**Background**

We build camera products under contract for a large consumer-electronics company. It wants a mini camera quadcopter drone for people who film holidays and family life. We expect to make 30,000 a year. The customer reopens the price every year, so the cost must start low and leave us room to bring it down.

**Goals**

- Hover for 0.22 h (13 minutes) on 30 W. The pack is a 7.4 V type for our existing charger. The user swaps it without tools and charges it off the craft.
- Record 1080p video at 30 frames a second on a microSD card, free of visible rotor shake. The camera looks from straight down to at least 15° above level, on command.
- Take control and show a preview over Wi-Fi at 2.4 GHz.
- Hold position outdoors by satellite, and sense the ground when landing.
- Users replace propellers themselves. A propeller must not go onto a motor that turns the wrong way.

**Constraints**

- Take-off mass under 250 g, the limit of the lightest drone class.
- Ready to fly but without propellers, no more than 210 mm wide, 185 mm long and 80 mm high.
- For packing, with propellers on, the craft may be no more than 130 mm wide behind its middle. The case has a pocket there that reaches 90 mm below the level of the feet. The user prepares the craft by hand, without tools.
- Survive a level drop of 0.5 m onto a hard floor, landing on its feet.
- Use in dry weather from 0 to 40 °C.
- USB-C for data.
- Factory cost of €95 at most, tooling apart.

# The design

## What 250 g and 13 minutes leave

I aim for 205 g, but the model's volumes give about 235 g, without leads and the boards' small parts. Each rotor then lifts 0.235 × 9.81 / 4 = 0.58 N in hover. At 205 g the lift would take about 28 W, and the electronics 2 W. At 235 g the lift takes 28 × (235/205)^1.5 = 34 W, so hover needs 36 W, not 30. The flight takes 36 W × 0.22 h = 7.9 Wh. A two-cell pack of 7.4 V and 1.3 Ah holds 9.6 Wh, so 18% stays in reserve. It weighs 62 g.

The hardest load is the drop. Each foot takes 0.235 × 9.81 × 0.5 / 4 = 0.29 J. If a foot gives about 0.23 mm per newton (an estimate), the peak is √(2 × 0.29 / 0.00023) = 50 N. The feet then give 50 × 0.23 = 11.5 mm. A camera looking straight down is 12.5 mm up, less 1 mm of play in its fork, so it would just touch: it must be levelled before landing, or the legs lengthened.

## Four choices that set the layout

| Question | Chosen | Rejected, and why |
|---|---|---|
| Propeller size | 118 mm | 75 mm: power for the same lift rises by 118/75, from about 34 to 54 W, plus 2 W of electronics. Even the whole pack lasts only 0.17 h |
| Camera support | One tilt axis on soft dampers | Three-axis gimbal: two more drives, with their mass and cost |
| Narrowing the tail | Rear arms fold down about level pins | Upright pins: only the detent would resist a knock toward the folded side. Detachable arms: motor plugs to undo at every packing |
| Front arms | Moulded in one with the upper shell | Folding: two more hinges, which the case doesn't ask for and which add cost |

The rotors stand 165 mm apart across and 130 mm along, which leaves 12 mm between the front and rear propeller circles. Without propellers the craft is 189 × 165 × 68 mm.

The pack lies in the middle. The motor board is behind it, and the main board is below it in the belly.

## A rear arm that thrust holds open

Thrust and landing both push the rotor up, and so press the open arm against its stop. Only a downward push folds it.

A 2.95 mm pin is pressed into the arm and turns in a reamed 3 mm hole. A spring presses an acetal face cam against lobes on the arm. The lobes' flanks slope at 2 mm in 50°, so 21 N of spring gives 21 × 2 / 0.873 = 48 N mm before friction. The arm with its motor, about 23 g, needs at most 0.23 N × 63 mm = 14 N mm. The cam pushes the arm toward the nearer stop from either side of mid-swing.

The stops are two lugs beside the cam. A 50 N landing puts 50 × 63 = 3.2 N m on them. I expect them to bear 60 N at the foot, but the lugs' bearing and shear are still to be worked out.

Folded, with the propeller turned along the arm, the rear is 113 mm wide and the lower blade tip hangs 77 mm below foot level.

## Rotors and tilt: needed against given

- **Rotors.** I expect about 4.6 mN m at 10,700 rpm in hover, or 5.2 W at each shaft. The bought 1404 outrunner gives 8 mN m lasting and 14 peak, with no gearing. Its peak winding current of 5.9 A stays within the plug's 6.5 A. Four motors draw 4 × 4.7 = 19 A from a 25 A battery connector.
- **Tilt.** Even 12 g lying 10 mm off the axis needs only 1.2 mN m. The 2 g servo, with 200:1 gears, gives 10 lasting. It rides inside the pod, so its body needs no room beside the camera. The pod turns on an acetal bush on one side and the servo's horn on the other.

The fork hangs on four silicone dampers. I expect it to swing near 60 Hz, well below the rotors' 178 Hz. Ears on the fork land on the lower shell after 1 mm, before a knock can pull the dampers out.

## Propellers that fit only their own motor

The anticlockwise post is 4.95 mm across with flats at 3.95. The clockwise post is 5.55 mm with flats at 3.45. One propeller's bore is too small for the other post's diameter, and the other's is too narrow for its flats. A cap and one M2 screw hold each propeller. The screw has a nylon patch, which grips at once and needs no curing: with thread lock, a user who forgot it could lose a propeller above people. Each spare comes with a new screw, at a small cost per spare.

## Thin shells and what carries them

The front arms' side walls thicken from 1 mm to between 1.7 and 2 mm at the body, and run into it as 2.2 mm webs. These end in bosses that are screwed to ears on the frame. Ten screws from below clamp the shells, frame and hinge seats together.

With even 1 mm walls and 1.6 mm webs, the front arm roots would bear about 45 N, short of the drop's 50. The thicker walls raise the arm's section modulus at the body from 81 to 112 mm³, or 1.38 times, and the webs gain 2.2/1.6 = 1.375 times. The roots then bear 45 × 1.375 = 62 N. Even if the whole foot became stiffer by as much, the peak would rise only to 50 × √1.375 = 59 N. This takes about 1 g of plastic.

| Pieces | Material | Process, and what it asks |
|---|---|---|
| Shells, lid, frame, legs, wire covers, fork, pod | PC-ABS | Injection moulding; walls mostly 0.9 to 1.7 mm, with draft. Shells and frame need no slides |
| Rear arms, hinge seats, propellers | PA6-GF30 | Injection moulding; stiffer where sections are small. The seat's pin hole is reamed |
| Hinge cams, trunnion, horn | Acetal | Injection moulding; slides well without grease |
| Bezel; windows and light pipe | ABS; clear PC | Injection moulding; polished moulds for the clear pieces |
| Foot pads, lead clamps | TPU | Injection moulding |
| Dampers, button | Silicone | Moulding; the button's groove strips off the core |
| Hinge pins; springs | Stainless 304 | Cold heading with a rolled knurl; coiling |
| Hub caps | Aluminium 6061-T6 | Turning, for concentricity |
| Heat spreader | Aluminium 6063-T6 | Finned extrusion, sawn and drilled |
| Lens mask | PET film | Die cutting |
| Boards | FR4 | Etched and reflowed |

At 30,000 a year, moulds pay for themselves. One leg serves all four corners, and one hinge seat serves both sides.

Motors, pack, servo, camera module, satellite receiver, antennas, connectors, chips and standard hardware are bought.

## Heat under the main board

The radio loses 0.9 W and the video processor 0.7 W. A pad carries each into the finned spreader. Across the radio's pad the drop is 0.9 × 0.001 / (3 × 0.000049) = 6 K. Belly slots let air reach the fins, and gills in the flanks serve the motor board.

## Leads through arms and pivots

Three leads per motor run inside each arm to a keyed plug on the motor board. At the rear they are clamped ahead of the hinge and pass close under the pin. The camera and servo leads leave through the hollow bush on the tilt axis. Antennas stand in the front legs, and their coaxial leads share the front arms.

## Building and opening it

1. Build the rear arms with pins, motors, leads, covers and legs. Close the pod round camera and servo, then hang it in the fork.
2. Fit hinge seats, receiver, fork and boards to the frame.
3. Fit motors, covers and legs to the upper shell, then set the frame in.
4. Fit springs, cams, rear arms, washers and clips; plug in the motors.
5. Screw on the lower shell. Add pack, lid and propellers.

Ten screws open the craft for repair. The pack needs only the snap lid and its own two pinch levers.

## Check against the brief

| Target | Verdict |
|---|---|
| Under 250 g | About 235 g by the model's volumes, without leads and the boards' small parts; to be weighed |
| 210 × 185 × 80 mm | Met: 189 × 165 × 68 |
| Packed: 130 mm wide, 90 mm below the feet, by hand | Met: 113 and 77 |
| 0.22 h at 30 W | Not met by estimate: the energy is there, but hover takes 36 W at 235 g; hover power to be tested |
| 7.4 V pack, changed without tools | Voltage and change by hand met; the charger's contacts and current are still to be asked for, and the fit is to be tested |
| 1080p at 30 frames on microSD, no shake | Camera and encoder are rated for it; shake to be tested |
| Tilt from straight down to 15° up | Met: 90° down, 20° up |
| 2.4 GHz control and preview | To be tested |
| Satellite hold, ground sensing | Receiver and range sensor fitted; to be tested |
| Users change propellers, none fits a wrong motor | Met; a change takes a 1.3 mm hex key and the new screw that comes with the spare |
| 0.5 m drop | Not shown: by estimate the front arm roots bear 62 N and the rear stops 60, against a peak of 59 that rests on a guessed give. The give must be measured and both worked out from it. A camera looking straight down would just touch the floor, so it must be levelled first or the legs lengthened; to be tested |
| 0 to 40 °C, dry | To be tested |
| USB-C for data | The shell's mouth and the board's tongue are drawn for the socket, which isn't in the model yet; to be tested |
| €95 | Not costed; served by the single tilt axis, fixed front arms, moulded structure and shared pieces. All parts must be priced before release, and room for yearly cuts found |

Weak spots, of which I accept all but the first two and the rear arms' play:

- At about 235 g the craft needs 36 W to hover, 6 W too many. Before release it must lose about 30 g. A 1 Ah pack would save some 14 g and still hold 7.4 Wh, for a flight of 6.6 Wh at 30 W. The rest must come out of the shells, legs and frame, away from the front arm roots. The model still has the full mass.
- The front arm roots bear 62 N against 59 by estimate only. They are the first thing to test, and need thicker walls and webs if the measured give brings a higher peak. Their thick webs may leave sink marks in the white shell, which would then need a texture to hide them.
- Folding narrows the tail but makes the craft taller, so its overall box doesn't shrink. The user must first turn the rear propellers along their arms.
- An open rear arm has some play at the motor, which is to be measured. If it disturbs flight or picture, the arm's journal must fit the hinge seat more closely.
- With one tilt axis, the picture rolls with the craft.
- The blades keep a 0.84 mm wall for moulding, thicker than flight alone would want.

design.py (build123d, millimetres) builds the pieces and their assembly, and ends with product, the parts list, where each made piece names the folder of its shop programs. Its other words: bodies: what moves as one, the first standing still; joins: how the copies of a body hold; joints: a tree, each at 0 in the pose drawn; holds_by: the pair that keeps a setting, or hand, or load; lifted: off the floor for this move; stops: copies that meet at the end of a range; followers: pushed along until they touch; springs: their two ends; cables: drawn only; order: each copy with the way it comes from, and how far; show: about six seconds of the product at work; yearly: how many are made in a year; spec: the ratings, loads, sizes and flows of such a product; drives: what moves each axis; tools: tool points with their payload; balances: it walks, flies, swims or balances. Part 1 of 3:

FILE: design.py
"""Mini camera quadcopter. x runs to the right, y toward the tail, z up from the floor."""
from functools import cache
from math import copysign, cos, hypot, pi, radians, sin, tan

from build123d import *


# ---------------------------------------------------------------- body
TRACK, WHEELBASE = 165, 130  # between the rotor axes
WALL, LIGHT_WALL, DRAFT, RIB_DRAFT, SHUT_OFF, GAP = 1.0, 0.92, 1.0, 0.6, 3.0, 0.15  # the light wall is for belly, lid, legs and camera pod
HALF_WIDTH, NOSE_Y, TAIL_Y, WAIST_Y = 33, -62, 88, 15
SIDE_R, NOSE_R, TAIL_R, NOSE_CORNER, TAIL_CORNER = 2500, 320, 260, 14, 21
TOP_Z, CROWN_Y, CROWN_ALONG_R, CROWN_ACROSS_R, TOP_EDGE_R, SIDE_DRAFT = 60, 30, 1300, 330, 3.5, 1.5
SEAM_Z, BROW_Z, RAMP_Y = 39, 45.6, (-56, -38)  # the seam rises to the brow over the camera
BAY_HALF, BAY_Y = 25.8, -38  # the camera's opening in the lower shell
LID_HALF, LID_FLARE, LID_FRONT_Y, LID_FRONT_R, LID_CORNER, LID_GAP = 24.1, 0.6, -55.8, 150, 11, 0.25  # the sides spread toward the tail
LIGHT_AT, LIGHT_D = (28.3, -13), 2
BELLY_Z, BELLY_EDGE_R, TUB_SIDE = 28, 9.5, 1.1
LID_SKIRT_Z, LEDGE, LEDGE_END_Y, TONGUE_X, TONGUE_HALF = 53, 1.5, 70, 10.5, 2.5
BRIDGE_END_Y, BRIDGE_CORNER, BRIDGE_BAND = -37.6, 7, 0.5  # under the lid, the shell is closed from the nose to here; a thicker band along that edge ties the front arms together
LID_RIB, LID_RIB_Y, LID_RIB_Z = 0.95, (5, 55, 60), (56.3, 53.6)  # two ribs stiffen the hook's root: shallow over the battery, deep behind it
CATCH_Y, CATCH_Z, HOOK_HALF, HOOK_THICK, HOOK_BARB, NAIL_NOTCH = 85.8, 41, 6, 1.3, 0.8, (8, 1.6)  # notch: half width, depth
RELEASE_ANGLE = 33  # the hook's holding face slopes so far, and lets go under about 8 N
ROOT_SCREWS = [(s * x, y) for x, y in ((27.3, -32), (28, -8)) for s in (-1, 1)]  # in line with the front arms' walls
SHELL_SCREWS = ROOT_SCREWS + [(s * x, y) for x, y in ((28, 6), (27.8, 45)) for s in (-1, 1)]
ROOT_EAR_Z, ROOT_WEB = (39, 40.6), 2.2  # webs carry the front arms' walls, at their full depth, in to bosses that stand on the frame's floor
SHOULDER_SCREW, SHOULDER_EAR_D, SHOULDER_FLOOR = (-34.4, 35.4), 3.9, 1.3  # holds each hinge seat outboard of its pin
LOCATOR_Y, LOCATOR_X, LOCATOR_SET_BACK = (-1, 51), 18.2, 1.7  # ribs of the lower shell that set the upper one
VENT_Y, VENT_SIZE = (*range(-33, 18, 5), *range(54, 75, 5)), (38, 2.5)
GILL_Y, GILL_WIDE, GILL_TOP = (55, 59, 63, 67), 1.6, 48  # air leaves the motor board by these slots in the flanks
SENSOR_AT, SENSOR_WINDOW, BUTTON_AT, BUTTON_D = (0, 30), (8, 6), (0, 47), 6
KEY_D, KEY_HEIGHT, KEY_WEB, KEY_GAP = 3, 2, 0.5, 0.3  # the button's key stands proud of its rim, and hangs in a thin web just clear of the B3U-1000P switch
SENSOR_WELL_Z, SENSOR_RIM, WINDOW_PILOT = 31.7, 1.2, 0.3  # the window lies close under the range sensor
USB_X, USB_HALF, CARD_X, CARD_HALF = -9, 5.6, 6.6, 8.2  # USB-C and microSD mouths
PILOT_D, CLEAR_D, BOSS_D, WELL_D, TIE = 1.35, 2.0, 3.6, 3.9, 1.15  # for 1.7 mm thread-forming screws; a rib ties each shell boss to the wall

# ---------------------------------------------------------------- arms: the rotor axis is z, and x runs toward the body
ARM_ANGLE = {"front": 41, "rear": 43}
ARM_HALF = {"front": 4.1, "rear": 4.7}  # half width, carried on to the rotor axis
ARM_FLARE = {"front": 4.0, "rear": 0.7}
ARM_WALL = {"front": WALL, "rear": 0.9}
ROOT_GAIN, ROOT_GAIN_X = 1.2, 25  # from this x on, a front arm's inner faces flare by so many degrees less, so that its walls thicken toward the body
POD_Z, POD_TOP, POD_R, POD_TAPER, POD_EDGE_R, BLEND_ANGLE = 34.5, 47.5, 10.8, 5.7, 1.6, 44
ARM_REACH, FRONT_ROOT_X, FRONT_ROOT_Z, ROOT_BLEND_R = 80, 70, 53, 3
TAB_Z, TAB_HALF, TAB_REACH = (31.5, 36), 4.8, 13.8
LEG_ROWS = [(4.55, 0.8), (5.5, 6.5), (7.2, 18.7), (8.5, 31), (8.75, POD_Z)]  # radius, height
PAD_D = 8.6
PAD_STEM_D, PAD_BARB, LEG_FLOOR_Z = 7.1, 0.15, 3.5
MOTOR_Z, POD_FLOOR, POCKET_D, PLUG_SLOT = 45.8, 1.5, 18.6, (8.7, 2.3)  # slot: reach and width, for the motor's plug to pass
TAB_SCREW_X, SPIGOT_Z, SPIGOT_END_X, ARM_RIB_X = 11.5, 42.2, 3.5, (22, 37, 52)
ANTENNA_SIZE = (1, 6, 26)

# ---------------------------------------------------------------- rear arm hinge: distances along the pin from the arm's middle
HINGE_X, HINGE_Z, KNUCKLE_R, FOLD = 63, 45, 6.7, 90  # the arm folds down so far
RECESS_D, RECESS_Y, PIN_HEAD_D, PIN_HEAD = 9, -3.6, 7.6, 1.3
SHOULDER_X, SHOULDER_TIP, SHOULDER_END_Y, SHOULDER_HOLLOW, SHOULDER_BLEND_R = 52.5, 2.4, 50, 1.3, 2
KNUCKLE_Y, KNUCKLE_ROOM, KNUCKLE_ROOT_X = 5.6, (-2.4, 3.4), 56.5
PIN_D, PIN_END, PIN_GROOVE_D, PIN_GROOVE = 3, 21.4, 2.3, 0.7  # groove for DIN 6799 2.3
KNUCKLE_BORE, KNURL_GRIP, PIN_PLAY = 3.1, 0.02, 0.05  # the pin's knurl is pressed into the arm, and its shank turns in the seat's reamed end
THRUST_WASHER = (3.1, 5, 0.3)  # bore, outside, thickness; between the seat's end and the clip
SEAT_R, SEAT_TAIL_R, SEAT_BORE, SEAT_Y = 5.5, 4.2, 6.3, (5.7, 14, 18.2, 19.4)  # face, step, spring floor, end
CLIP_Y = SEAT_Y[3] + THRUST_WASHER[2]
CAM_D, JOURNAL_Y, CAM_BACK_Y, CAM_KEY = 6.05, 7, 10.2, (1.4, 4.2, 10.9)  # key: width, reach, end
LOBE_HEIGHT, LOBE_ANGLE, LOBE_CREST = 2, 50, 2  # each flank is a helix over this angle, less the crest's; the crests pass at mid-swing
CAM_FLOOR_Y = JOURNAL_Y + LOBE_HEIGHT * (2 - FOLD / 2 / LOBE_ANGLE)
CAM_LIFT = LOBE_HEIGHT * (FOLD / 2 - 2 * LOBE_CREST) / LOBE_ANGLE
SEAT_SCREWS, SEAT_WEB_Y, SEAT_WEB_REACH = [(-21.5, 16), (-21.5, 26.3)], (13.5, 32.4), 17.3
LUG_R, LUG_ANGLE, LUG_Y = 5.45, 36, 7.6  # the stop lugs grow out of the journal, and bear 60 N on the foot
SPRING_D, SPRING_WIRE, SPRING_FREE, SPRING_COILS = 5.8, 0.9, 9.5, 3.5  # 21 N at the stops, 44 N at mid-swing

# ---------------------------------------------------------------- bought motor: z = 0 is its foot
BELL_D, BELL_Z, BELL_EDGE_R = 18, (3.3, 13.5), 1.9
COLLAR_D, COLLAR_RIM, COLLAR_SWEEP_R, WAIST_D, WAIST_Z, PROP_SEAT_Z = 15, 0.6, 3.2, 9.2, 16.1, 16.8
BASE_D, BASE_FLANGE, TUBE_D = 17.8, 2.5, 6.9
BOLT_CIRCLE, VENT_CIRCLE, VENT_D, LEAD_ANGLE = 9, 12.6, 3, 28
BASE_FOOT = (12.4, 1.4)  # the flange is relieved round a foot so wide and high
STATOR_D, STATOR_Z, COIL_D, COIL_END, AIR_GAP = 14, (5, 9), 12.6, 1.2, 0.25
BELL_SHEET, SHAFT_D, SHAFT_END_Z, CLIP_D = 0.5, 2, -1.5, 4
POSTS = {"CCW": (4.95, 3.95), "CW": (5.55, 3.45)}  # diameter, and width over the flats: neither hand of propeller goes onto the other's post
POST_TOP, POST_THREAD_Z, POST_PLAY = 20.5, 15.5, 0.1

# ---------------------------------------------------------------- propeller: z = 0 is its seat
HUB_R, HUB_HEIGHT, HUB_RIM_Z, HUB_TOP_R, CAP_D, CAP_HEIGHT = 6, 4.1, (0.6, 1.2), 4.3, 6.6, 1.45
CAP_HOLE_D, CAP_SINK_D, CAP_EDGE = 2.2, 4.5, 0.4  # countersink for ISO 10642 M2
# Blade sections: radius, chord, pitch angle, thickness, height and sweep of the chord's middle.
BLADE_ROWS = [(3, 5, 6, 2.0, 1.4, 0), (6.5, 8.4, 14, 1.7, 1.2, -0.6), (10.5, 12.4, 18, 1.3, 0.8, -0.9), (16, 14.2, 18, 1.05, 0.8, -0.5), (24, 13.6, 16.5, 0.92, 1.1, 0), (32, 12, 15, 0.87, 1.35, 0),
              (39, 10.6, 13.5, 0.85, 1.6, 0), (46, 9.2, 12, 0.85, 1.9, 0), (51, 8, 11.5, 0.85, 2.1, 0), (55.5, 6.1, 11, 0.85, 2.3, 0), (58, 3.8, 10, 0.85, 2.4, 0), (59, 1.7, 10, 0.85, 2.4, 0)]
CAMBER, TRAILING_EDGE = 0.03, 0.25
BLADE_WALL, BLADE_RUN_OUT = 0.84, 1.1  # the blade keeps a wall that fills up to so far from its round nose and its thin trailing edge
CORNERS = [(-1, "front"), (1, "front"), (1, "rear"), (-1, "rear")]
PROP_ANGLE = (-36, 34, -39, 39)

# ---------------------------------------------------------------- camera: the origin is on the tilt axis
TILT_Y, TILT_Z, TILT_UP, TILT = -54, 29.5, 20, 90  # it tilts from above level, for forward flight, to straight down
FORK_HALF, FORK_TOP, FORK_Y, FORK_FRONT_R, FORK_LIP, CHEEK = 25.2, 15.7, (-7.6, 13), 160, 1.7, 1.7
LIP_LAND, LIP_BEVEL = 0.3, 30  # behind its front edge the lip slopes up, to clear the pod when it looks up
FOOT_X, FOOT_R, FOOT_BLEND_R, FOOT_CORNER, FOOT_RAKE = 17.7, 4.4, 2.5, 5, 20
# Sections of the pod: distance behind the tilt axis, half width, half height.
POD_FRONT_ROWS = [(0, 17.3, 13.5), (-3.5, 16.9, 13.2), (-7, 15.8, 12.4), (-10, 14.1, 11.2), (-12.3, 12.3, 9.9), (-14, 10.7, 8.7)]
POD_BACK_ROWS = [(0, 17.3, 13.5), (3, 17, 13.1), (6, 16.2, 12.1), (8.5, 15, 10.5), (10.5, 13.4, 8.4), (12, 11.6, 6.2)]
POD_FULL = (3.4, 2.3)  # how square the section is, above and below
BEZEL_SIZE, WINDOW_SIZE, LENS_FACE, WINDOW_SUNK, LENS_RING_D = (10.3, 8.2), (8.1, 6.2), -17, 0.3, 3.4
SNOUT_HOLE, TRUNNION_D, TRUNNION_SEAT_D, TRUNNION_BORE, TRUNNION_X, CABLE_SLOT = (12, 10.5), 5.8, 6.45, 4, (14.6, 17.45, 19.4, 23), 3
FORK_LAND_D, TRUNNION_BARB, MASK_THICK = 5.9, 0.3, 0.2
GATE_FLAT = 0.5  # on the window's upper edge: room for what is left of its gate
FORK_WINDOW, FORK_WINDOW_Y = (32, 10.5), 4  # lightens the fork's top between the dampers
EAR_X, EAR_Y, EAR_THICK, EAR_PLAY = 27.8, (0, 8), 1.6, 1  # in a knock the fork's ears land on ribs of the lower shell, before a damper can pull out
POD_SCREWS, CAMERA_SCREW_X, CAMERA_BOARD_Y = [(-7.4, 7.1), (7, -7.4)], 7.6, (-7.4, -6.6)
SERVO_X, SERVO_HALF, SERVO_Z, SPLINE_D = (-4, 10.5, 13, 16.2), 4.1, (-4.5, 10.2), 3  # case, gear cap, spline
SERVO_RIB_X, HORN_SCREW_X = (-2, 6), 17.4

# ---------------------------------------------------------------- frame, battery and boards
BATTERY_SIZE, BATTERY_NOSE, BATTERY_HEEL = (36, 72, 16), (6, 54, 50), 3  # nose: half width, end, underside
TOE_X, TOE_Z, TOE_LAP = (3, 9), 49.5, 1.1  # the pack's front goes under two lips of the bulkhead
LEVER_X, LEVER_Y, LEVER_Z, LEVER_LIP = (7.3, 8.4), (36.8, 52), 46.6, (0.9, 1.2)  # the pack's two pinch levers, with a lip to lift it by
KEEPER_Y, KEEPER_Z, LATCH_BARB = 39.7, (48, 50), 0.7  # their square barbs catch under these keepers beside the connector
FLOOR_Z, FLANGE_Z, DECK_Z, BULKHEAD_Z = (39, 40), (44.2, 45.8), (47.4, 48.4), (29.4, 51)
TRAY_X, TRAY_Y, FLANGE_X, EAR_HALF, DECK_HALF, DECK_FRONT_Y, DECK_RIB_X = (18.3, 19.4), (36.3, 37.4), 24, 3, 23.6, -58.4, 16.3
FLOOR_WINDOWS, FLOOR_SPINE, RAIL_X, RAIL_END_Y = [(-24, 16), (-8, 11), (9, 16), (26.5, 15)], 1.7, (11.6, 15), 82  # windows: middle, outer edge
TAIL_EAR_X, TAIL_EAR_Y = 19, (79, 83, 85.8)  # each rail ends in an ear: its side lies on a rib of the lower shell, and its tip under a rib of the upper one
TAIL_RIB, TAIL_RIB_Y, TAIL_RIB_Z = 0.9, 84, (ROOT_EAR_Z[1] + 0.1, LID_SKIRT_Z - 1)  # the upper rib stops just short of the ear, so that the seam closes
INLET_X, INLET_HEIGHT = range(-12, 13, 6), 8  # air enters from the camera's bay by slots in the bulkhead's foot
FLOOR_RIB, FLOOR_RIB_Y, BUTTON_POST_X = 2.4, (-16, 0, 18, 35.5), 7
FORK_DAMPERS = [(s * 20.3, y) for y in (-55, -44) for s in (-1, 1)]
RECEIVER_DAMPERS = [(s * 11.8, y) for y in (-50.8, -41.2) for s in (-1, 1)]
DAMPER_NECK_D, DAMPER_HEAD_D, DAMPER_D, DAMPER_WAIST_D, DAMPER_HEIGHT = 2.4, 3.6, 4, 1.4, 2.2  # 30 Shore A: the camera swings near 60 Hz, well under the rotors
DAMPER_TAIL, DAMPER_LEAD_IN = (1.5, 8), 0.3  # a tail at each end draws the head through its hole, and is then snipped off
MAIN_Z, MAIN_HALF, MAIN_Y, LIGHT_TAB, USB_TONGUE_Y, CARD_TONGUE_Y = (34.3, 34.9), 17, (-35, 85), (30.2, 1.8), 87.4, 86.5
SPREADER_SCREWS, MAIN_SCREWS = [(-13.8, -6), (13.8, -6), (13.8, 18)], [(-13.3, 66), (13.3, 66), (0, -31)]
ESC_Z, ESC_HALF, ESC_Y = (43.2, 44), 21, (40.2, 83)
ESC_SCREWS = [(s * 13.3, y) for y in (43.4, 79.9) for s in (-1, 1)]
CONTACT_Y, CONTACT_X, CONTACT_TAIL, BLADE_SLOT_WIDE = 43.7, (-4.5, -1, 1, 4.5), 1.2, 0.8
PHASE_Y, PHASE_PITCH = {"rear": 55, "front": 69.6}, 2  # where each motor's socket lies on the board's edge
MOTOR_SOCKET, MOTOR_PLUG, PLUG_DEPTH = (6.8, 11, 2), (6.5, 8.4, 1.4), 4.5  # long, wide, high: Pico-Lock 2.0, three poles
SPREADER_Y, SPREADER_HALF, SPREADER_SHEET, SPREADER_ROOM, FIN_COUNT, FIN_HEIGHT = (-8, 20), (11.4, 15.7), 0.8, 1.9, 6, 2.1
PROCESSOR_AT, PROCESSOR_D, RADIO_AT, RADIO_D, CHIP_HEIGHT = (0, 13), 10, (0, -4), 7, 0.9
SOCKET_Y = {"camera": -28.6, "servo": -18.6, "receiver": -29.5, "link": 57, "motor link": 74}
ANTENNA_SOCKETS = [(-14, -12), (14, -21)]
BOARD_CORNER = {"main": 0.6, "motor": 4}
LED_HEIGHT, SWITCH_HEIGHT, SOCKET_HEIGHT, CAMERA_SOCKET_HEIGHT, LINK_HEIGHT = 0.9, 1.6, 3, 1.4, 2
LEAD_D, COAX_D, FLAT_D, SERVO_CORE_D, CAMERA_LEAD_D, LEAD_Z = 0.85, 0.8, 0.5, 0.5, 1.1, 42
LEAD_CLAMP, LEAD_CLAMP_X = (3, 6, 4, 1.8, 1), 45  # length, width, height, bore, slit


# ================================================================ plain shapes
def brick(x0, x1, y0, y1, z0, z1):
    (x0, x1), (y0, y1), (z0, z1) = sorted((x0, x1)), sorted((y0, y1)), sorted((z0, z1))
    return Solid.make_box(x1 - x0, y1 - y0, z1 - z0, Plane((x0, y0, z0)))


def flat(points, plane=Plane.XY):
    return Face(Wire.make_polygon([plane.from_local_coords(tuple(p)) for p in points]))


def swept(face, along):
    return Solid.extrude(face, Vector(along))


def ruled(a, b):
    return Solid.make_loft([a.outer_wire(), b.outer_wire()], ruled=True)


def spun(points):
    """A solid of revolution about z, from its corners (radius, height)."""
    return Solid.revolve(flat(points, Plane.XZ), 360, Axis.Z)


def peg(x, y, d, z0, z1, draft=RIB_DRAFT):
    """A round boss or core pin, d across at z0, that narrows toward z1 (widens, with a negative draft)."""
    plane, long = Plane((x, y, z0), z_dir=(0, 0, z1 - z0)), abs(z1 - z0)
    return Solid.make_cone(d / 2, d / 2 - long * tan(radians(draft)), long, plane) if draft else Solid.make_cylinder(d / 2, long, plane)


def rib(x0, x1, y0, y1, z0, z1, draft=RIB_DRAFT):
    """A block of these sizes at z0 that narrows toward z1 (widens, with a negative draft)."""
    (x0, x1), (y0, y1) = sorted((x0, x1)), sorted((y0, y1))
    lean = abs(z1 - z0) * tan(radians(draft))
    level = lambda z, e: [(x0 + e, y0 + e, z), (x1 - e, y0 + e, z), (x1 - e, y1 - e, z), (x0 + e, y1 - e, z)]
    a, b = level(z0, 0), level(z1, lean)
    return Solid(Shell([flat(a), flat(b), *(flat([a[k - 1], a[k], b[k], b[k - 1]]) for k in range(4))])).fix()


def sector(r0, r1, a0, a1, z0, z1):
    return Solid.revolve(flat([(r0, z0), (r1, z0), (r1, z1), (r0, z1)], Plane.XZ), a1 - a0, Axis.Z).rotate(Axis.Z, a0)


def joined(*solids):
    return solids[0].fuse(*solids[1:]).clean()


def both(*solids):
    """These solids, and their mirror images on the other side of the body."""
    return [*solids, *(s.mirror(Plane.YZ) for s in solids)]


def edges_at(shape, test):
    return [e for e in shape.edges() if all(test(e @ t) for t in (0, 0.5, 1))]


def seam_between(shape, a, b):
    """The edges of shape along which the skins of a and b meet, above the seam."""
    on = lambda p: a.shell().distance_to(p) < 1e-3 and b.shell().distance_to(p) < 1e-3
    near = b.bounding_box()
    return [e for e in shape.edges() if (p := e @ 0.5).Z > SEAM_Z + 0.1 and near.min.X < p.X < near.max.X and near.min.Y < p.Y < near.max.Y and on(p) and on(e @ 0.2)]


ALONG_X = Location(Plane((0, 0, 0), x_dir=(0, 1, 0), z_dir=(1, 0, 0)))  # lays z along x
ALONG_Y = Location(Plane((0, 0, 0), x_dir=(1, 0, 0), z_dir=(0, 1, 0)))  # lays z along y, and y downward
FLIP = Rot(180, 0, 0)
HINGE = Pos(HINGE_X, 0, HINGE_Z) * ALONG_Y  # the pin's axis in a left rear arm
CAMERA = Pos(0, TILT_Y, TILT_Z)


def corner(side, kind):
    """The frame of an arm in the product."""
    end, angle = (-1 if kind == "front" else 1), ARM_ANGLE[kind]
    return Pos(side * TRACK / 2, end * WHEELBASE / 2) * Rot(Z=-end * angle if side < 0 else 180 + end * angle)


LEFT_FRONT, LEFT_REAR = corner(-1, "front"), corner(-1, "rear")


# ================================================================ the body's skin
def plan(inset, z):
    """The body's outline from above: four flat arcs with round corners."""
    with BuildSketch() as outline:
        with Locations((0, NOSE_Y + NOSE_R)):
            Circle(NOSE_R - inset)
        with Locations((0, TAIL_Y - TAIL_R)):
            Circle(TAIL_R - inset, mode=Mode.INTERSECT)
        for side in (-1, 1):
            with Locations(Location((side * (HALF_WIDTH - SIDE_R), WAIST_Y), 90)):
                Circle(SIDE_R - inset, mode=Mode.INTERSECT)
        fillet([v for v in outline.vertices() if v.Y < 0], NOSE_CORNER - inset)
        fillet([v for v in outline.vertices() if v.Y > TAIL_Y / 2], TAIL_CORNER - inset)
    return outline.face().moved(Pos(Z=z))


def half_width(y):
    return HALF_WIDTH - (y - WAIST_Y) ** 2 / (2 * SIDE_R)


@cache
def crown(depth):
    """All that lies under the body's doubly curved top, lowered by depth."""
    half, top, r = HALF_WIDTH + 12, TOP_Z - depth, CROWN_ACROSS_R - depth
    drop, low = r - (r * r - half * half) ** 0.5, Vector(0, 0, -50)
    a, b = Vector(-half, CROWN_Y, top - drop), Vector(half, CROWN_Y, top - drop)
    section = Face(Wire([Edge.make_three_point_arc(a, (0, CROWN_Y, top), b), Edge.make_line(b, b + low), Edge.make_line(b + low, a + low), Edge.make_line(a + low, a)]))
    axis = Axis((0, CROWN_Y, TOP_Z - CROWN_ALONG_R), (1, 0, 0))
    return Solid.revolve(section.rotate(axis, -5), 10, axis)


@cache
def dome(inset):
    """The body above the seam, less inset all over."""
    with BuildPart() as body:
        loft([plan(inset + (z - SEAM_Z) * tan(radians(SIDE_DRAFT)), z) for z in (SEAM_Z - 2 * inset, TOP_Z + 1)], ruled=True)
        add(crown(inset), mode=Mode.INTERSECT)
        fillet(edges_at(body.part, lambda p: p.Z > BROW_Z), TOP_EDGE_R - inset)
    return body.part.solid()


@cache
def tub(inset):
    """The body below the seam, less inset at the belly and a little more at the sides."""
    with BuildPart() as body:
        loft([plan(inset * TUB_SIDE / LIGHT_WALL + GAP + (SEAM_Z - z) * tan(radians(DRAFT)), z) for z in (BELLY_Z + inset, BROW_Z + 1 + inset)], ruled=True)
        fillet(body.edges().group_by(Axis.Z)[0], BELLY_EDGE_R - inset)
    return body.part.solid()


def under_seam(lift=0.0, half=HALF_WIDTH + 1):
    """All that lies under the seam between the shells."""
    line = [(NOSE_Y - 60, BROW_Z + lift), (RAMP_Y[0], BROW_Z + lift), (RAMP_Y[1], SEAM_Z + lift), (TAIL_Y + 60, SEAM_Z + lift), (TAIL_Y + 60, -20), (NOSE_Y - 60, -20)]
    return swept(flat(line, Plane.YZ.offset(-half)), (2 * half, 0, 0))


def lid_half(y):
    return LID_HALF + (y - LID_FRONT_Y) * tan(radians(LID_FLARE))


def lid_prism(grow, z0=LID_SKIRT_Z):
    """The lid's outline from above, grown all round; it runs out over the tail."""
    with BuildSketch() as outline:
        with Locations((0, LID_FRONT_Y + LID_FRONT_R)):
            Circle(LID_FRONT_R + grow)
        Polygon(*((s * (lid_half(y) + grow), y) for s, y in ((-1, NOSE_Y), (1, NOSE_Y), (1, TAIL_Y + 5), (-1, TAIL_Y + 5))), align=None, mode=Mode.INTERSECT)
        fillet([v for v in outline.vertices() if v.Y < 0], LID_CORNER + grow)
    return swept(outline.face().moved(Pos(Z=z0)), (0, 0, TOP_Z + 3 - z0))


def shoulder(inset, z0, z1):
    """The fairing that carries the body's side out to the left rear arm."""
    def level(z):
        lean = inset + (z - SEAM_Z) * tan(radians(DRAFT))
        at = lambda x, y: (LEFT_REAR * Pos(x, SEAT_Y[0] + 0.05 + y, z)).position
        face, tip, inner = at(SHOULDER_X + lean + 2 * inset, lean), at(SHOULDER_X + lean + 2 * inset, SHOULDER_TIP + lean / 2), at(HINGE_X + KNUCKLE_R, lean)
        end = Vector(0.7 - half_width(SHOULDER_END_Y) + lean, SHOULDER_END_Y, z)
        middle = (tip + end) / 2 + (end - tip).cross(Vector(0, 0, 1)).normalized() * SHOULDER_HOLLOW
        rest = [end, Vector(inner.X, end.Y, z), inner, face, tip]
        return Face(Wire([Edge.make_three_point_arc(tip, middle, end), *(Edge.make_line(p, q) for p, q in zip(rest, rest[1:]))]))
    return ruled(level(z0), level(z1))


def knuckle_pocket():
    """The opening in the upper shell that the left rear arm's knuckle turns in."""
    r, lean = KNUCKLE_R + 0.35, tan(radians(DRAFT))
    def side(y):
        at = lambda x, z: Vector(HINGE_X + x, y, HINGE_Z + z)
        rest = [at(r, 0), at(r + 9 * lean, -9), at(-r, -9), at(-r, r), at(0, r)]
        return Face(Wire([Edge.make_tangent_arc(rest[-1], (1, 0, 0), rest[0]), *(Edge.make_line(p, q) for p, q in zip(rest, rest[1:]))]))
    return LEFT_REAR * swept(side(-KNUCKLE_Y - 0.4), (0, KNUCKLE_Y + 0.4 + SEAT_Y[0], 0))


def seat_room():
    """The arch in the shoulder that takes the hinge seat."""
    r = SEAT_R + GAP
    with BuildPart() as room:
        add(HINGE * peg(0, 0, 2 * r, SEAT_Y[0] - 0.5, SEAT_Y[1] + 1, 0))
        add(swept(flat([(HINGE_X - r, HINGE_Z), (HINGE_X + r, HINGE_Z), (HINGE_X + r + 0.15, SEAM_Z - 2), (HINGE_X - r - 0.15, SEAM_Z - 2)], Plane.XZ.offset(0.5 - SEAT_Y[0])), (0, SEAT_Y[1] + 1.5 - SEAT_Y[0], 0)))
    return LEFT_REAR * room.part.solid()


def scoop(grow):
    """The hollow in the belly's side that the left rear arm folds into."""
    return LEFT_REAR * rib(HINGE_X - 12, HINGE_X + KNUCKLE_R + 0.35 + grow, -KNUCKLE_Y - 0.4 - grow, SEAT_Y[0] + 0.1 + grow, SEAM_Z + 1, BELLY_Z - 1, -DRAFT)


# ================================================================ the arms' skin
def arm_plan(kind, z, pod_r, half):
    """An arm from above: the round pod, two blends and the flaring sides."""
    a, b = radians(BLEND_ANGLE), radians(ARM_FLARE[kind])
    blend = (pod_r * sin(a - b) - half * cos(b)) / (1 - sin(a - b))
    out, other = Vector(cos(a), sin(a)), lambda p: Vector(p.X, -p.Y)
    start, end = out * pod_r, out * (pod_r + blend) + Vector(sin(b), -cos(b)) * blend
    root = Vector(ARM_REACH, half + ARM_REACH * tan(b))
    edges = [Edge.make_three_point_arc(other(start), (-pod_r, 0), start), Edge.make_tangent_arc(start, (sin(a), -cos(a)), end), Edge.make_line(end, root), Edge.make_line(root, other(root)),
             Edge.make_line(other(root), other(end)), Edge.make_tangent_arc(other(end), (-cos(b), sin(b)), other(start))]
    return Face(Wire(edges)).moved(Pos(Z=z))


def arm_walls(kind, share, pod_taper):
    """An arm's sides, less this share of their wall."""
    size = lambda z: (z, POD_R - share * WALL + (z - POD_Z) * tan(radians(pod_taper)), ARM_HALF[kind] - share * ARM_WALL[kind] - (z - SEAM_Z) * tan(radians(DRAFT)))
    return ruled(arm_plan(kind, *size(POD_Z - 1)), arm_plan(kind, *size(FRONT_ROOT_Z + 2)))


def arm_back(kind, depth):
    """All that lies under an arm's back, lowered by depth: level over the pod, rising to the root, and round the knuckle of a rear arm."""
    x0, bend, at = 9, 8, lambda x, z: Vector(x, -20, z)
    x1, z1 = (FRONT_ROOT_X, FRONT_ROOT_Z) if kind == "front" else (HINGE_X, HINGE_Z + KNUCKLE_R)
    way = Vector(x1 - x0, 0, z1 - POD_TOP).normalized()
    a, b = at(x0 - bend, POD_TOP - depth), at(x0, POD_TOP - depth) + way * bend
    edges = [Edge.make_tangent_arc(a, (1, 0, 0), b)]
    if kind == "front":
        rest = [b, b + way * ARM_REACH, at((b + way * ARM_REACH).X, 20)]
    else:
        up = Vector(-way.Z, 0, way.X)
        top = at(HINGE_X, HINGE_Z) + up * (b - at(HINGE_X, HINGE_Z)).dot(up)
        under = at(HINGE_X, HINGE_Z - (top - at(HINGE_X, HINGE_Z)).length)
        edges += [Edge.make_line(b, top), Edge.make_tangent_arc(top, way, under)]
        rest = [under, at(HINGE_X - 1, 20)] if depth else [under, at(HINGE_X - 15, under.Z), at(HINGE_X - 15, 20)]
    rest += [at(-20, 20), at(-20, a.Z), a]
    return swept(Face(Wire(edges + [Edge.make_line(p, q) for p, q in zip(rest, rest[1:])])), (0, 40, 0))


def arm_underside(lift=0.0, half=20):
    """All that lies below an arm: the pod's rim, the notch for the leg's tab, and the sweep up to the seam."""
    at = lambda x, z: Vector(x, -half, z + lift)
    a, b = at(TAB_REACH - 1, TAB_Z[1]), at(TAB_REACH + 4.5, SEAM_Z)
    rest = [b, at(ARM_REACH + 25, SEAM_Z), at(ARM_REACH + 25, 0), at(-20, 0), at(-20, POD_Z), at(5.5, POD_Z), at(8, TAB_Z[1]), a]
    return swept(Face(Wire([Edge.make_tangent_arc(b, (-1, 0, 0), a), *(Edge.make_line(p, q) for p, q in zip(rest, rest[1:]))])), (0, 2 * half, 0))


@cache
def arm_skin(kind):
    back = arm_back(kind, 0)
    with BuildPart() as arm:
        add(arm_walls(kind, 0, POD_TAPER))
        add(back, mode=Mode.INTERSECT)
        rim = [e for e in arm.edges() if abs((e @ 0.5).Y) > 1 or (e @ 0.5).X < 0]
        rim = [e for e in rim if (e @ 0.5).Z > HINGE_Z - 1 and back.shell().distance_to(e @ 0.5) < 1e-3 and (e @ 0.5).X < ARM_REACH - 1]
        fillet(rim, POD_EDGE_R)
        add(arm_underside(), mode=Mode.SUBTRACT)
    return arm.part.solid()


def motor_screws():
    return [Vector(BOLT_CIRCLE / 2, 0).rotate(Axis.Z, LEAD_ANGLE + 45 + 90 * k) for k in range(4)]


def motor_vents():
    return [Vector(VENT_CIRCLE / 2, 0).rotate(Axis.Z, LEAD_ANGLE + 90 * k) for k in range(4)]


@cache
def arm_room(kind):
    """The channel in a left arm, open below, with the motor's pocket and holes"""
    floor = MOTOR_Z - POD_FLOOR
    with BuildPart() as room:
        add(arm_walls(kind, 1, -DRAFT))
        add(arm_back(kind, ARM_WALL[kind]), mode=Mode.INTERSECT)
        add(peg(0, 0, POCKET_D + 2 * WALL, floor, POD_TOP + 1, -DRAFT), mode=Mode.SUBTRACT)
        add(peg(TAB_SCREW_X, 0, BOSS_D, TAB_Z[1], POD_TOP + 1, -RIB_DRAFT), mode=Mode.SUBTRACT)
        add(peg(TAB_SCREW_X, 0, PILOT_D + 0.05, TAB_Z[1] - 1, floor, 0.5))
        add([rib(POD_R - 2.3, POD_R + 0.2, -0.5, 0.5, SPIGOT_Z, floor + 1, -RIB_DRAFT).rotate(Axis.Z, a) for a in (85, 180, 275)], mode=Mode.SUBTRACT)  # the leg stands against these
        if kind == "front":  # the walls thicken toward the body, above the wire cover
            turn = ARM_FLARE[kind] - ROOT_GAIN
            start = ARM_HALF[kind] - ARM_WALL[kind] + ROOT_GAIN_X * tan(radians(ARM_FLARE[kind]))
            face = start * cos(radians(turn)) - ROOT_GAIN_X * sin(radians(turn))
            add([rib(ROOT_GAIN_X - 3, ARM_REACH + 5, s * face, s * (face + 4), SEAM_Z + WALL, FRONT_ROOT_Z + 1, -DRAFT).rotate(Axis.Z, s * turn) for s in (-1, 1)], mode=Mode.SUBTRACT)
        for x in ARM_RIB_X:  # the wire cover lies on these
            inner = ARM_HALF[kind] + x * tan(radians(ARM_FLARE[kind])) - ARM_WALL[kind]
            add([rib(x - 0.45, x + 0.45, s * (inner - 1), s * (inner + 0.5), SEAM_Z + WALL, FRONT_ROOT_Z, -RIB_DRAFT) for s in (-1, 1)], mode=Mode.SUBTRACT)
        add(peg(0, 0, POCKET_D, MOTOR_Z, POD_TOP + 1, -DRAFT))
        add([peg(p.X, p.Y, 2.3, floor - 0.5, MOTOR_Z + 0.5, 0) for p in motor_screws()])
        add([peg(p.X, p.Y, VENT_D, floor - 0.5, MOTOR_Z + 0.5, 0) for p in motor_vents()])
        add(peg(0, 0, CLIP_D + 0.7, floor - 0.5, MOTOR_Z + 0.5, 0))  # room for the shaft's clip
        add(brick(0, PLUG_SLOT[0], -PLUG_SLOT[1] / 2, PLUG_SLOT[1] / 2, floor - 0.5, MOTOR_Z + 0.5).rotate(Axis.Z, LEAD_ANGLE))
    return room.part.solid()


# ================================================================ shells, lid and arms
@cache
def upper_skin():
    with BuildPart() as fairing:
        add(shoulder(0, SEAM_Z, HINGE_Z + KNUCKLE_R))
        fillet([e for e in fairing.edges().group_by(Axis.Z)[-1] if e.geom_type != GeomType.LINE and e.length > KNUCKLE_R and (e @ 0.5).X < -HALF_WIDTH and (e @ 0.5).Y > SHOULDER_END_Y - 12], POD_EDGE_R)
    with BuildPart() as skin:
        add(dome(0))
        for arm in both(LEFT_FRONT * arm_skin("front")):
            add(arm)
            fillet(seam_between(skin.part, dome(0), arm), ROOT_BLEND_R)
        for lobe in both(fairing.part.solid()):
            add(lobe)
            fillet([e for e in seam_between(skin.part, dome(0), lobe) if (e @ 0.5).Z > BROW_Z + 3], SHOULDER_BLEND_R)
    return skin.part.solid()


def tongue_slots(grow):
    return both(brick(TONGUE_X - TONGUE_HALF - grow, TONGUE_X + TONGUE_HALF + grow, LID_FRONT_Y - 1.2 - grow, LID_FRONT_Y + 4, BULKHEAD_Z[1], TOP_Z + 1))


def nail_notch():
    """Lets a fingernail under the lid's tail"""
    half, deep = NAIL_NOTCH
    return rib(-half, half, CATCH_Y - 2, TAIL_Y + 1, LID_SKIRT_Z - deep, LID_SKIRT_Z + 2, -SHUT_OFF)


def port_notches():
    """The USB-C mouth and the card slot, open to the seam."""
    return [rib(USB_X - USB_HALF, USB_X + USB_HALF, TAIL_Y - 3.5, TAIL_Y + 1, MAIN_Z[0] - 0.6, SEAM_Z + 1, -3), rib(CARD_X - CARD_HALF, CARD_X + CARD_HALF, TAIL_Y - 4, TAIL_Y + 1, MAIN_Z[0] - 0.3, SEAM_Z + 1, -3)]


def gills():
    """Slots in the flanks beside the motor board, open to the seam"""
    return both(*(rib(HALF_WIDTH - 3.5, HALF_WIDTH + 1, y - GILL_WIDE / 2, y + GILL_WIDE / 2, GILL_TOP, SEAM_Z - 1, -SHUT_OFF) for y in GILL_Y))


def tail_rib(grow, z0, z1, draft):
    """The rib inside the upper shell's tail that holds the right rail down, grown all round"""
    x, half = sum(RAIL_X) / 2, TAIL_RIB / 2 + grow
    return rib(x - half, x + half, TAIL_RIB_Y - grow, TAIL_Y, z0, z1, -draft)


def ear_z(screw):
    """Underside and top of the ear that a shell screw clamps."""
    return ROOT_EAR_Z if screw in ROOT_SCREWS else FLANGE_Z


def sensor_well(grow, z0):
    """The well in the belly that the range sensor looks down, grown all round"""
    def level(z):
        wide = 2 * (grow + (SENSOR_WELL_Z - z) * tan(radians(SHUT_OFF)))
        with BuildSketch() as section:
            with Locations(SENSOR_AT):
                RectangleRounded(SENSOR_WINDOW[0] + wide, SENSOR_WINDOW[1] + wide, 2 + wide / 2)
        return section.face().moved(Pos(Z=z))
    return ruled(level(z0), level(SENSOR_WELL_Z))


@cache
def make_upper_shell():
    with BuildPart() as ledge:  # the lid lies on it
        add(lid_prism(LID_GAP + WALL, LID_SKIRT_Z - 1))
        add([crown(2 * WALL), brick(-40, 40, LEDGE_END_Y, TAIL_Y + 9, 40, 70), *tongue_slots(0.3)], mode=Mode.SUBTRACT)
        add(brick(-ROOT_SCREWS[1][0], ROOT_SCREWS[1][0], BRIDGE_END_Y - 5, BRIDGE_END_Y + BRIDGE_CORNER + 1, 40, 70) - crown(2 * WALL + BRIDGE_BAND))
    with BuildPart() as opening:
        add(lid_prism(-LEDGE) & brick(-40, 40, BRIDGE_END_Y, LEDGE_END_Y + 1, 40, 70))
        fillet(opening.edges().filter_by(Axis.Z).group_by(Axis.Y)[0], BRIDGE_CORNER)
    with BuildPart() as room:
        add(dome(WALL))
        add(both(shoulder(WALL, SEAM_Z - 1, HINGE_Z + KNUCKLE_R - WALL), seat_room()))
        add(both(peg(*SHOULDER_SCREW, BOSS_D, FLANGE_Z[1], HINGE_Z + KNUCKLE_R, -RIB_DRAFT)), mode=Mode.SUBTRACT)
        add(both(peg(*SHOULDER_SCREW, SHOULDER_EAR_D + 0.3, FLANGE_Z[1], SEAM_Z - 1, -RIB_DRAFT), peg(*SHOULDER_SCREW, PILOT_D + 0.05, FLANGE_Z[1] - 1, HINGE_Z + KNUCKLE_R - 1.3, 0.5)))
        add(ledge.part, mode=Mode.SUBTRACT)
        add(both(LEFT_FRONT * arm_room("front")))
        for x, y in SHELL_SCREWS:  # bosses, each tied to the wall
            foot, web = ear_z((x, y))[1], ROOT_WEB if (x, y) in ROOT_SCREWS else TIE
            add([peg(x, y, BOSS_D, foot, TOP_Z, -RIB_DRAFT), rib(x, copysign(HALF_WIDTH, x), y - web / 2, y + web / 2, foot + 0.2, TOP_Z, -RIB_DRAFT)], mode=Mode.SUBTRACT)
            add(peg(x, y, PILOT_D + 0.05, foot - 1, min(foot + 11, LID_SKIRT_Z + 2), 0.5))
        add(peg(*LIGHT_AT, LIGHT_D + 2 * WALL, LID_SKIRT_Z + 1, TOP_Z, -RIB_DRAFT), mode=Mode.SUBTRACT)
        add(both(tail_rib(0, *TAIL_RIB_Z, RIB_DRAFT)), mode=Mode.SUBTRACT)
        sill = LID_SKIRT_Z - NAIL_NOTCH[1]
        catch = [(CATCH_Y, CATCH_Z), (TAIL_Y, CATCH_Z), (TAIL_Y, LID_SKIRT_Z + 1), (CATCH_Y + 0.7, LID_SKIRT_Z + 1), (CATCH_Y + 0.7, sill), (CATCH_Y + 0.1, sill - 1)]
        add(swept(flat(catch, Plane.YZ.offset(-HOOK_HALF - 1)), (2 * HOOK_HALF + 2, 0, 0)), mode=Mode.SUBTRACT)
    with BuildPart() as shell:
        add(upper_skin())
        add(room.part, mode=Mode.SUBTRACT)
        add(under_seam() & brick(-40, 40, NOSE_Y - 5, RAMP_Y[1], 30, 50), mode=Mode.SUBTRACT)
        add(lid_prism(LID_GAP) - crown(WALL + 0.02), mode=Mode.SUBTRACT)
        add(opening.part, mode=Mode.SUBTRACT)
        add(lid_prism(LID_GAP) & brick(-40, 40, LEDGE_END_Y + 0.5, TAIL_Y + 9, 40, 70), mode=Mode.SUBTRACT)
        add([*both(knuckle_pocket()), nail_notch(), *gills()], mode=Mode.SUBTRACT)
        add(peg(*LIGHT_AT, LIGHT_D, LID_SKIRT_Z, TOP_Z, 0), mode=Mode.SUBTRACT)
    return shell.part


@cache
def make_lower_shell():
    with BuildPart() as inner:  # screw wells and locating ribs
        for x, y in SHELL_SCREWS:
            add(peg(x, y, WELL_D + 2 * LIGHT_WALL - 0.2, ear_z((x, y))[0], BELLY_Z, -RIB_DRAFT))
            add(rib(x, copysign(HALF_WIDTH, x), y - TIE / 2, y + TIE / 2, SEAM_Z - 0.5, BELLY_Z, -RIB_DRAFT))
        for y in LOCATOR_Y:
            wall = half_width(y) - WALL - 0.12
            add(both(rib(wall - 2, wall, y - 0.6, y + 0.6, SEAM_Z + 2, BELLY_Z, -RIB_DRAFT), rib(wall - 1, HALF_WIDTH, y - 0.6, y + 0.6, SEAM_Z - 0.2, BELLY_Z, -RIB_DRAFT)))
        wall = TAIL_Y - WALL - LOCATOR_SET_BACK
        add(both(rib(LOCATOR_X - 0.6, LOCATOR_X + 0.6, wall - 2, wall, SEAM_Z + 2, BELLY_Z, -RIB_DRAFT), rib(LOCATOR_X - 0.6, LOCATOR_X + 0.6, wall - 1, TAIL_Y, SEAM_Z - 0.2, BELLY_Z, -RIB_DRAFT)))
        add(both(rib(LOCATOR_X - 0.6, LOCATOR_X + 0.6, TAIL_EAR_Y[0], wall, SEAM_Z + 2, BELLY_Z, -RIB_DRAFT) & under_seam()))  # these two run on under the frame's tail ears
        rest, stop, top = TILT_Y + EAR_Y[0] + 1.5, TILT_Y + EAR_Y[1] + EAR_PLAY, TILT_Z + FORK_TOP  # one rib under each ear of the fork, and one behind it
        add(both(rib(BAY_HALF + 0.4, HALF_WIDTH, rest - TIE / 2, rest + TIE / 2, top - EAR_THICK - EAR_PLAY, BELLY_Z, -RIB_DRAFT),
                 rib(BAY_HALF + 0.4, EAR_X + 2, stop, stop + TIE, top, BELLY_Z, -RIB_DRAFT), rib(EAR_X, HALF_WIDTH, stop, stop + TIE, SEAM_Z + 1, BELLY_Z, -RIB_DRAFT)))
        add(tub(WALL / 2), mode=Mode.INTERSECT)
    with BuildPart() as shell:
        add(tub(0))
        add(both(shoulder(GAP, SEAM_Z - SHOULDER_FLOOR, SEAM_Z + 0.5)))
        add(under_seam(half=HALF_WIDTH + 10), mode=Mode.INTERSECT)
        add(tub(LIGHT_WALL).cut(*both(scoop(WALL))), mode=Mode.SUBTRACT)
        add(inner.part)
        add(both(peg(*SHOULDER_SCREW, SHOULDER_EAR_D, FLANGE_Z[0], SEAM_Z - 0.5, -RIB_DRAFT)))
        add(both(peg(*SHOULDER_SCREW, CLEAR_D - 0.1, FLANGE_Z[0], SEAM_Z - SHOULDER_FLOOR, -0.5)), mode=Mode.SUBTRACT)
        add(sensor_well(SENSOR_RIM, BELLY_Z + WALL / 2))
        add(sensor_well(0, BELLY_Z - 1), mode=Mode.SUBTRACT)
        add([*both(scoop(0)), *port_notches()], mode=Mode.SUBTRACT)
        add(rib(-BAY_HALF, BAY_HALF, NOSE_Y - 5, BAY_Y, BROW_Z + 1, BELLY_Z - 1, -RIB_DRAFT), mode=Mode.SUBTRACT)
        for x, y in SHELL_SCREWS:
            top = ear_z((x, y))[0]
            add([peg(x, y, WELL_D - 0.2, top - 1.2, BELLY_Z - 1, -RIB_DRAFT), peg(x, y, CLEAR_D, top - 2, top + 1, 0)], mode=Mode.SUBTRACT)
        with BuildSketch(Plane.XY.offset(BELLY_Z - 1)):  # vents and button
            with Locations([(0, y) for y in VENT_Y]):
                SlotOverall(*VENT_SIZE)
            with Locations(BUTTON_AT):
                Circle(BUTTON_D / 2)
        extrude(amount=WALL + 2, mode=Mode.SUBTRACT)
    return shell.part


@cache
def make_lid():
    arm_y, foot, ramp = (CATCH_Y - 0.15 - HOOK_THICK, CATCH_Y - 0.15), CATCH_Z - 2.6, lambda y: (y, CATCH_Z - 0.03 - (y - CATCH_Y) * tan(radians(RELEASE_ANGLE)))
    tip = ramp(CATCH_Y + HOOK_BARB)
    hook = [(arm_y[0] + 0.1, foot), (arm_y[1], foot), (tip[0], tip[1] - 0.35), tip, ramp(arm_y[1]),
            (arm_y[1], LID_SKIRT_Z + 0.05), (TAIL_Y, LID_SKIRT_Z + 0.05), (TAIL_Y, TOP_Z), (arm_y[0] - 0.1, TOP_Z)]
    (start, fall, deep), (high, low), stop_y, stop_x = LID_RIB_Y, LID_RIB_Z, LEDGE_END_Y + 0.55, lid_half(LEDGE_END_Y) - 0.3
    spine = [(start - 12, TOP_Z - 1), (start, high), (fall, high), (deep, low), (arm_y[0] + 0.3, low), (arm_y[0] + 0.3, TOP_Z), (start - 12, TOP_Z)]
    stop = [(stop_y, TOP_Z), (stop_y, TOP_Z - 3.6), (stop_y + 0.7, TOP_Z - 4.6), (stop_y + 3.5, TOP_Z - 4.6), (stop_y + 3.6, TOP_Z)]
    with BuildPart() as under:  # snap hook with its ribs, guide ribs and tongues
        add(swept(flat(hook, Plane.YZ.offset(-HOOK_HALF)), (2 * HOOK_HALF, 0, 0)))
        add(both(swept(flat(spine, Plane.YZ), (HOOK_HALF, 0, 0)) & rib(HOOK_HALF - 0.3 - LID_RIB, HOOK_HALF - 0.3, NOSE_Y, TAIL_Y, low, TOP_Z, -RIB_DRAFT)))
        add(both(swept(flat(stop, Plane.YZ.offset(stop_x - WALL)), (WALL, 0, 0))))  # behind the ledge's end: the lid can't slide forward off its catch
        add([s - crown(2.6) for y in (BRIDGE_END_Y + BRIDGE_CORNER + 2, LEDGE_END_Y - 8) for x in [lid_half(y) - LEDGE - 0.2] for s in both(brick(x - 0.95, x, y, y + 7, 50, TOP_Z))])
        add([(s & lid_prism(0)) - crown(2 * WALL) for s in tongue_slots(0)])
        add(dome(WALL / 2), mode=Mode.INTERSECT)
        add([(s & crown(WALL + GAP)) - crown(2 * WALL + GAP) for s in tongue_slots(0)])
    with BuildPart() as lid:
        add(dome(0))
        add(dome(WALL), mode=Mode.SUBTRACT)
        add(crown(LIGHT_WALL) & lid_prism(-LEDGE - 0.5) & brick(-40, 40, LID_FRONT_Y + 5, LEDGE_END_Y, 40, 70), mode=Mode.SUBTRACT)  # lighter inside the ledge
        add(lid_prism(0, LID_SKIRT_Z + 0.05), mode=Mode.INTERSECT)
        add(under.part)
    return lid.part


def lobes(angle):
    """Two lobes of a face cam on z = 0, their crests at this angle and opposite; each flank is a helix."""
    def section(a):
        high = LOBE_HEIGHT * (1 - max(abs(a), LOBE_CREST) / LOBE_ANGLE)
        return flat([(PIN_D / 3, -0.4), (CAM_D, -0.4), (CAM_D, high), (PIN_D / 3, high)], Plane.XZ).outer_wire().rotate(Axis.Z, a)
    flank = [LOBE_CREST + (LOBE_ANGLE + 3 - LOBE_CREST) * k / 4 for k in range(5)]
    lobe = joined(*(Solid.make_loft([section(a) for a in span]) for span in ([-a for a in reversed(flank)], (-LOBE_CREST, LOBE_CREST), flank)))
    return [lobe.rotate(Axis.Z, angle + a) for a in (0, 180)]

@cache
def make_left_rear_arm():
    cheeks = [rib(KNUCKLE_ROOT_X, ARM_REACH, y, copysign(9, y), SEAM_Z - 1, FRONT_ROOT_Z + 1, -RIB_DRAFT) for y in KNUCKLE_ROOM]
    with BuildPart() as cam:  # journal, face cam and stop lugs
        add([peg(0, 0, 2 * CAM_D, KNUCKLE_Y, JOURNAL_Y, 0), *(Pos(Z=JOURNAL_Y) * lobe for lobe in lobes(FOLD / 2))])
        Cylinder(CAM_D / 2, 2 * SEAT_Y[1], mode=Mode.INTERSECT)
        add(peg(0, 0, 2 * LUG_R + 0.2, KNUCKLE_ROOM[1] + 1, KNUCKLE_Y, 0))
        add([sector(CAM_D / 2 - 0.3, LUG_R, a + FOLD / 2 - LUG_ANGLE / 2, a + FOLD / 2 + LUG_ANGLE / 2, KNUCKLE_Y, LUG_Y) for a in (0, 180)])
    with BuildPart() as arm:
        add(arm_skin("rear"))
        add(joined(arm_room("rear"), rib(HINGE_X, ARM_REACH - 1, -4, 4, HINGE_Z - 0.5, SEAM_Z - 2, -DRAFT)).cut(*cheeks), mode=Mode.SUBTRACT)
        add(HINGE * cam.part)
        add([HINGE * peg(0, 0, KNUCKLE_BORE, -9, CAM_BACK_Y, 0), HINGE * peg(0, 0, RECESS_D, RECESS_Y, -9, -2)], mode=Mode.SUBTRACT)
    return arm.part


@cache
def make_right_rear_arm():
    with BuildPart() as arm:
        add(make_left_rear_arm())
        mirror(about=Plane.XZ, mode=Mode.REPLACE)
    return arm.part


def wire_cover(kind, root):
    """The strip that closes an arm's channel from below, up to root"""
    with BuildPart() as cover:
        extrude(arm_plan(kind, POD_Z, POD_R - WALL - 0.2, ARM_HALF[kind] - ARM_WALL[kind] - 0.06), 8, dir=(0, 0, 1))
        add(arm_underside(WALL).moved(Pos(-0.4, 0, 0)), mode=Mode.INTERSECT)
        add([arm_underside(), brick(-20, TAB_REACH + 0.3, -20, 20, 0, 50), *root], mode=Mode.SUBTRACT)
    return cover.part


@cache
def make_left_front_cover():
    return wire_cover("front", [LEFT_FRONT.inverse() * swept(plan(WALL + GAP, POD_Z), (0, 0, 10))])


@cache
def make_right_front_cover():
    with BuildPart() as cover:
        add(make_left_front_cover())
        mirror(about=Plane.XZ, mode=Mode.REPLACE)
    return cover.part


@cache
def make_rear_cover():
    return wire_cover("rear", [brick(HINGE_X - 5, ARM_REACH + 1, -9, 9, 0, 50), *(brick(KNUCKLE_ROOT_X - 0.3, ARM_REACH, s * (-KNUCKLE_ROOM[0] - 0.2), s * 9, 0, 50) for s in (-1, 1))])


def leg_body(inset, z0, z1):
    """The leg's taper between two heights."""
    with BuildPart() as leg:
        with BuildSketch(Plane.XZ):
            with BuildLine():
                side = Spline([(r - inset, z) for r, z in LEG_ROWS])
                Polyline(side @ 1, ((side @ 1).X + 0.1, SEAM_Z), (0, SEAM_Z), (0, LEG_ROWS[0][1]), side @ 0)
            make_face()
        revolve(axis=Axis.Z)
        add(brick(-20, 20, -20, 20, z0, z1), mode=Mode.INTERSECT)
    return leg.part


@cache
def make_leg():
    spigot_r = POD_R - WALL - 0.12
    top_r = spigot_r - (SPIGOT_Z - POD_Z) * tan(radians(DRAFT))
    with BuildPart() as tab:
        add(rib(0, TAB_REACH, -TAB_HALF, TAB_HALF, TAB_Z[1], TAB_Z[0], 3))
        fillet([e for e in tab.edges() if (e @ 0.5).X > TAB_SCREW_X and abs((e @ 0).Z - (e @ 1).Z) > 1], 2.5)
        fillet(tab.edges().group_by(Axis.Z)[0], 0.6)
    with BuildPart() as leg:
        add(leg_body(0, 0, POD_Z + 0.5))
        fillet(leg.edges().sort_by(Axis.Z)[0], 0.4)
        add(spun([(0, POD_Z + 0.05), (spigot_r, POD_Z + 0.05), (top_r, SPIGOT_Z - 0.5), (top_r - 0.3, SPIGOT_Z), (0, SPIGOT_Z)]))  # deep enough to wedge under a knock
        add([rib(SPIGOT_END_X, 20, -12, 12, TAB_Z[1], SPIGOT_Z + 1, -DRAFT), peg(0, 0, 2 * (top_r - WALL - 0.05), TAB_Z[1], SPIGOT_Z + 1, -RIB_DRAFT)], mode=Mode.SUBTRACT)
        add(tab.part)
        add(leg_body(LIGHT_WALL, LEG_FLOOR_Z + WALL, 50), mode=Mode.SUBTRACT)
        add(peg(0, 0, PAD_STEM_D - 0.1, 0, LEG_FLOOR_Z, 0), mode=Mode.SUBTRACT)
        add([peg(TAB_SCREW_X, 0, BOSS_D, TAB_Z[1] - 1.2, TAB_Z[0] - 1, -DRAFT), peg(TAB_SCREW_X, 0, CLEAR_D, TAB_Z[0], SEAM_Z, 0)], mode=Mode.SUBTRACT)
        thick = ANTENNA_SIZE[0] / 2 + 0.05
        add([brick(s * thick, s * (thick + WALL), -2, 2, LEG_FLOOR_Z + 0.5, LEG_FLOOR_Z + WALL + 2.8) for s in (-1, 1)])  # a slot for the antenna
    return leg.part


@cache
def make_foot_pad():
    top, stem = LEG_ROWS[0][1], PAD_STEM_D / 2
    with BuildPart() as pad:
        add(spun([(0, 0), (PAD_D / 2, 0), (PAD_D / 2, top), (stem, top), (stem, LEG_FLOOR_Z - 1.7), (stem + PAD_BARB, LEG_FLOOR_Z - 1.4), (stem - 0.3, LEG_FLOOR_Z - 0.2), (stem - 1.2, LEG_FLOOR_Z - 0.2), (stem - 1.3, top + 0.3), (0, top + 0.3)]))
        fillet(pad.edges().filter_by(GeomType.CIRCLE).sort_by(Axis.Z)[0], 0.3)
    return pad.part


@cache
def make_light_pipe():
    top = TOP_Z - (LIGHT_AT[1] - CROWN_Y) ** 2 / (2 * CROWN_ALONG_R) - LIGHT_AT[0] ** 2 / (2 * CROWN_ACROSS_R) - 0.9
    foot, r = MAIN_Z[1] + LED_HEIGHT + 0.5, LIGHT_D / 2 - 0.03
    with BuildPart() as pipe:
        add(spun([(0, foot), (r + 0.3, foot), (r + 0.3, LID_SKIRT_Z + 1), (r, LID_SKIRT_Z + 1), (r, top - 0.3), (r - 0.3, top), (0, top)]))
    return pipe.part


@cache
def make_sensor_window():
    with BuildPart() as window:
        with BuildSketch():
            RectangleRounded(SENSOR_WINDOW[0] - 0.2, SENSOR_WINDOW[1] - 0.2, 1.9)
        extrude(amount=-WINDOW_PILOT)
        with BuildSketch():
            RectangleRounded(SENSOR_WINDOW[0] + 2 * SENSOR_RIM, SENSOR_WINDOW[1] + 2 * SENSOR_RIM, 2 + SENSOR_RIM)
        extrude(amount=WALL + 0.1)
    return window.part


@cache
def make_button():
    r, key, web, tip = BUTTON_D / 2, KEY_D / 2, -0.1 - KEY_WEB, MAIN_Z[0] - SWITCH_HEIGHT - KEY_GAP - BELLY_Z
    with BuildPart() as button:  # a grommet with a diaphragm and a plunger
        add(spun([(0, -KEY_HEIGHT), (key - 0.1, -KEY_HEIGHT), (key, web), (r - 0.7, web), (r - 0.3, -0.8), (r, -0.8), (r + 0.7, -0.5), (r + 0.7, 0), (r, 0), (r, LIGHT_WALL), (r + 0.5, LIGHT_WALL), (r, LIGHT_WALL + 0.9),
                  (r - 0.6, LIGHT_WALL + 0.9), (r - 0.7, -0.1), (key, -0.1), (key - 0.2, tip), (0, tip)]))
    return button.part


# ================================================================ frame and hinges
def seat_bore():
    """The bore, key ways and stop notches of a hinge seat, along z."""
    face, step, floor, end = SEAT_Y
    keys = [rib(-CAM_KEY[1] - 0.2, CAM_KEY[1] + 0.2, -CAM_KEY[0] / 2 - 0.1, CAM_KEY[0] / 2 + 0.1, face - 1, step - 1.1, 0.5)]
    notches = [sector(PIN_D / 2, SEAT_R + 1, a - (FOLD + LUG_ANGLE) / 2, a + (FOLD + LUG_ANGLE) / 2, face - 1, LUG_Y + 0.2) for a in (0, 180)]
    return [peg(0, 0, SEAT_BORE + 0.02, face - 1, floor, 0.5), peg(0, 0, PIN_D, floor - 1, end + 0.01, 0), *keys, *notches]
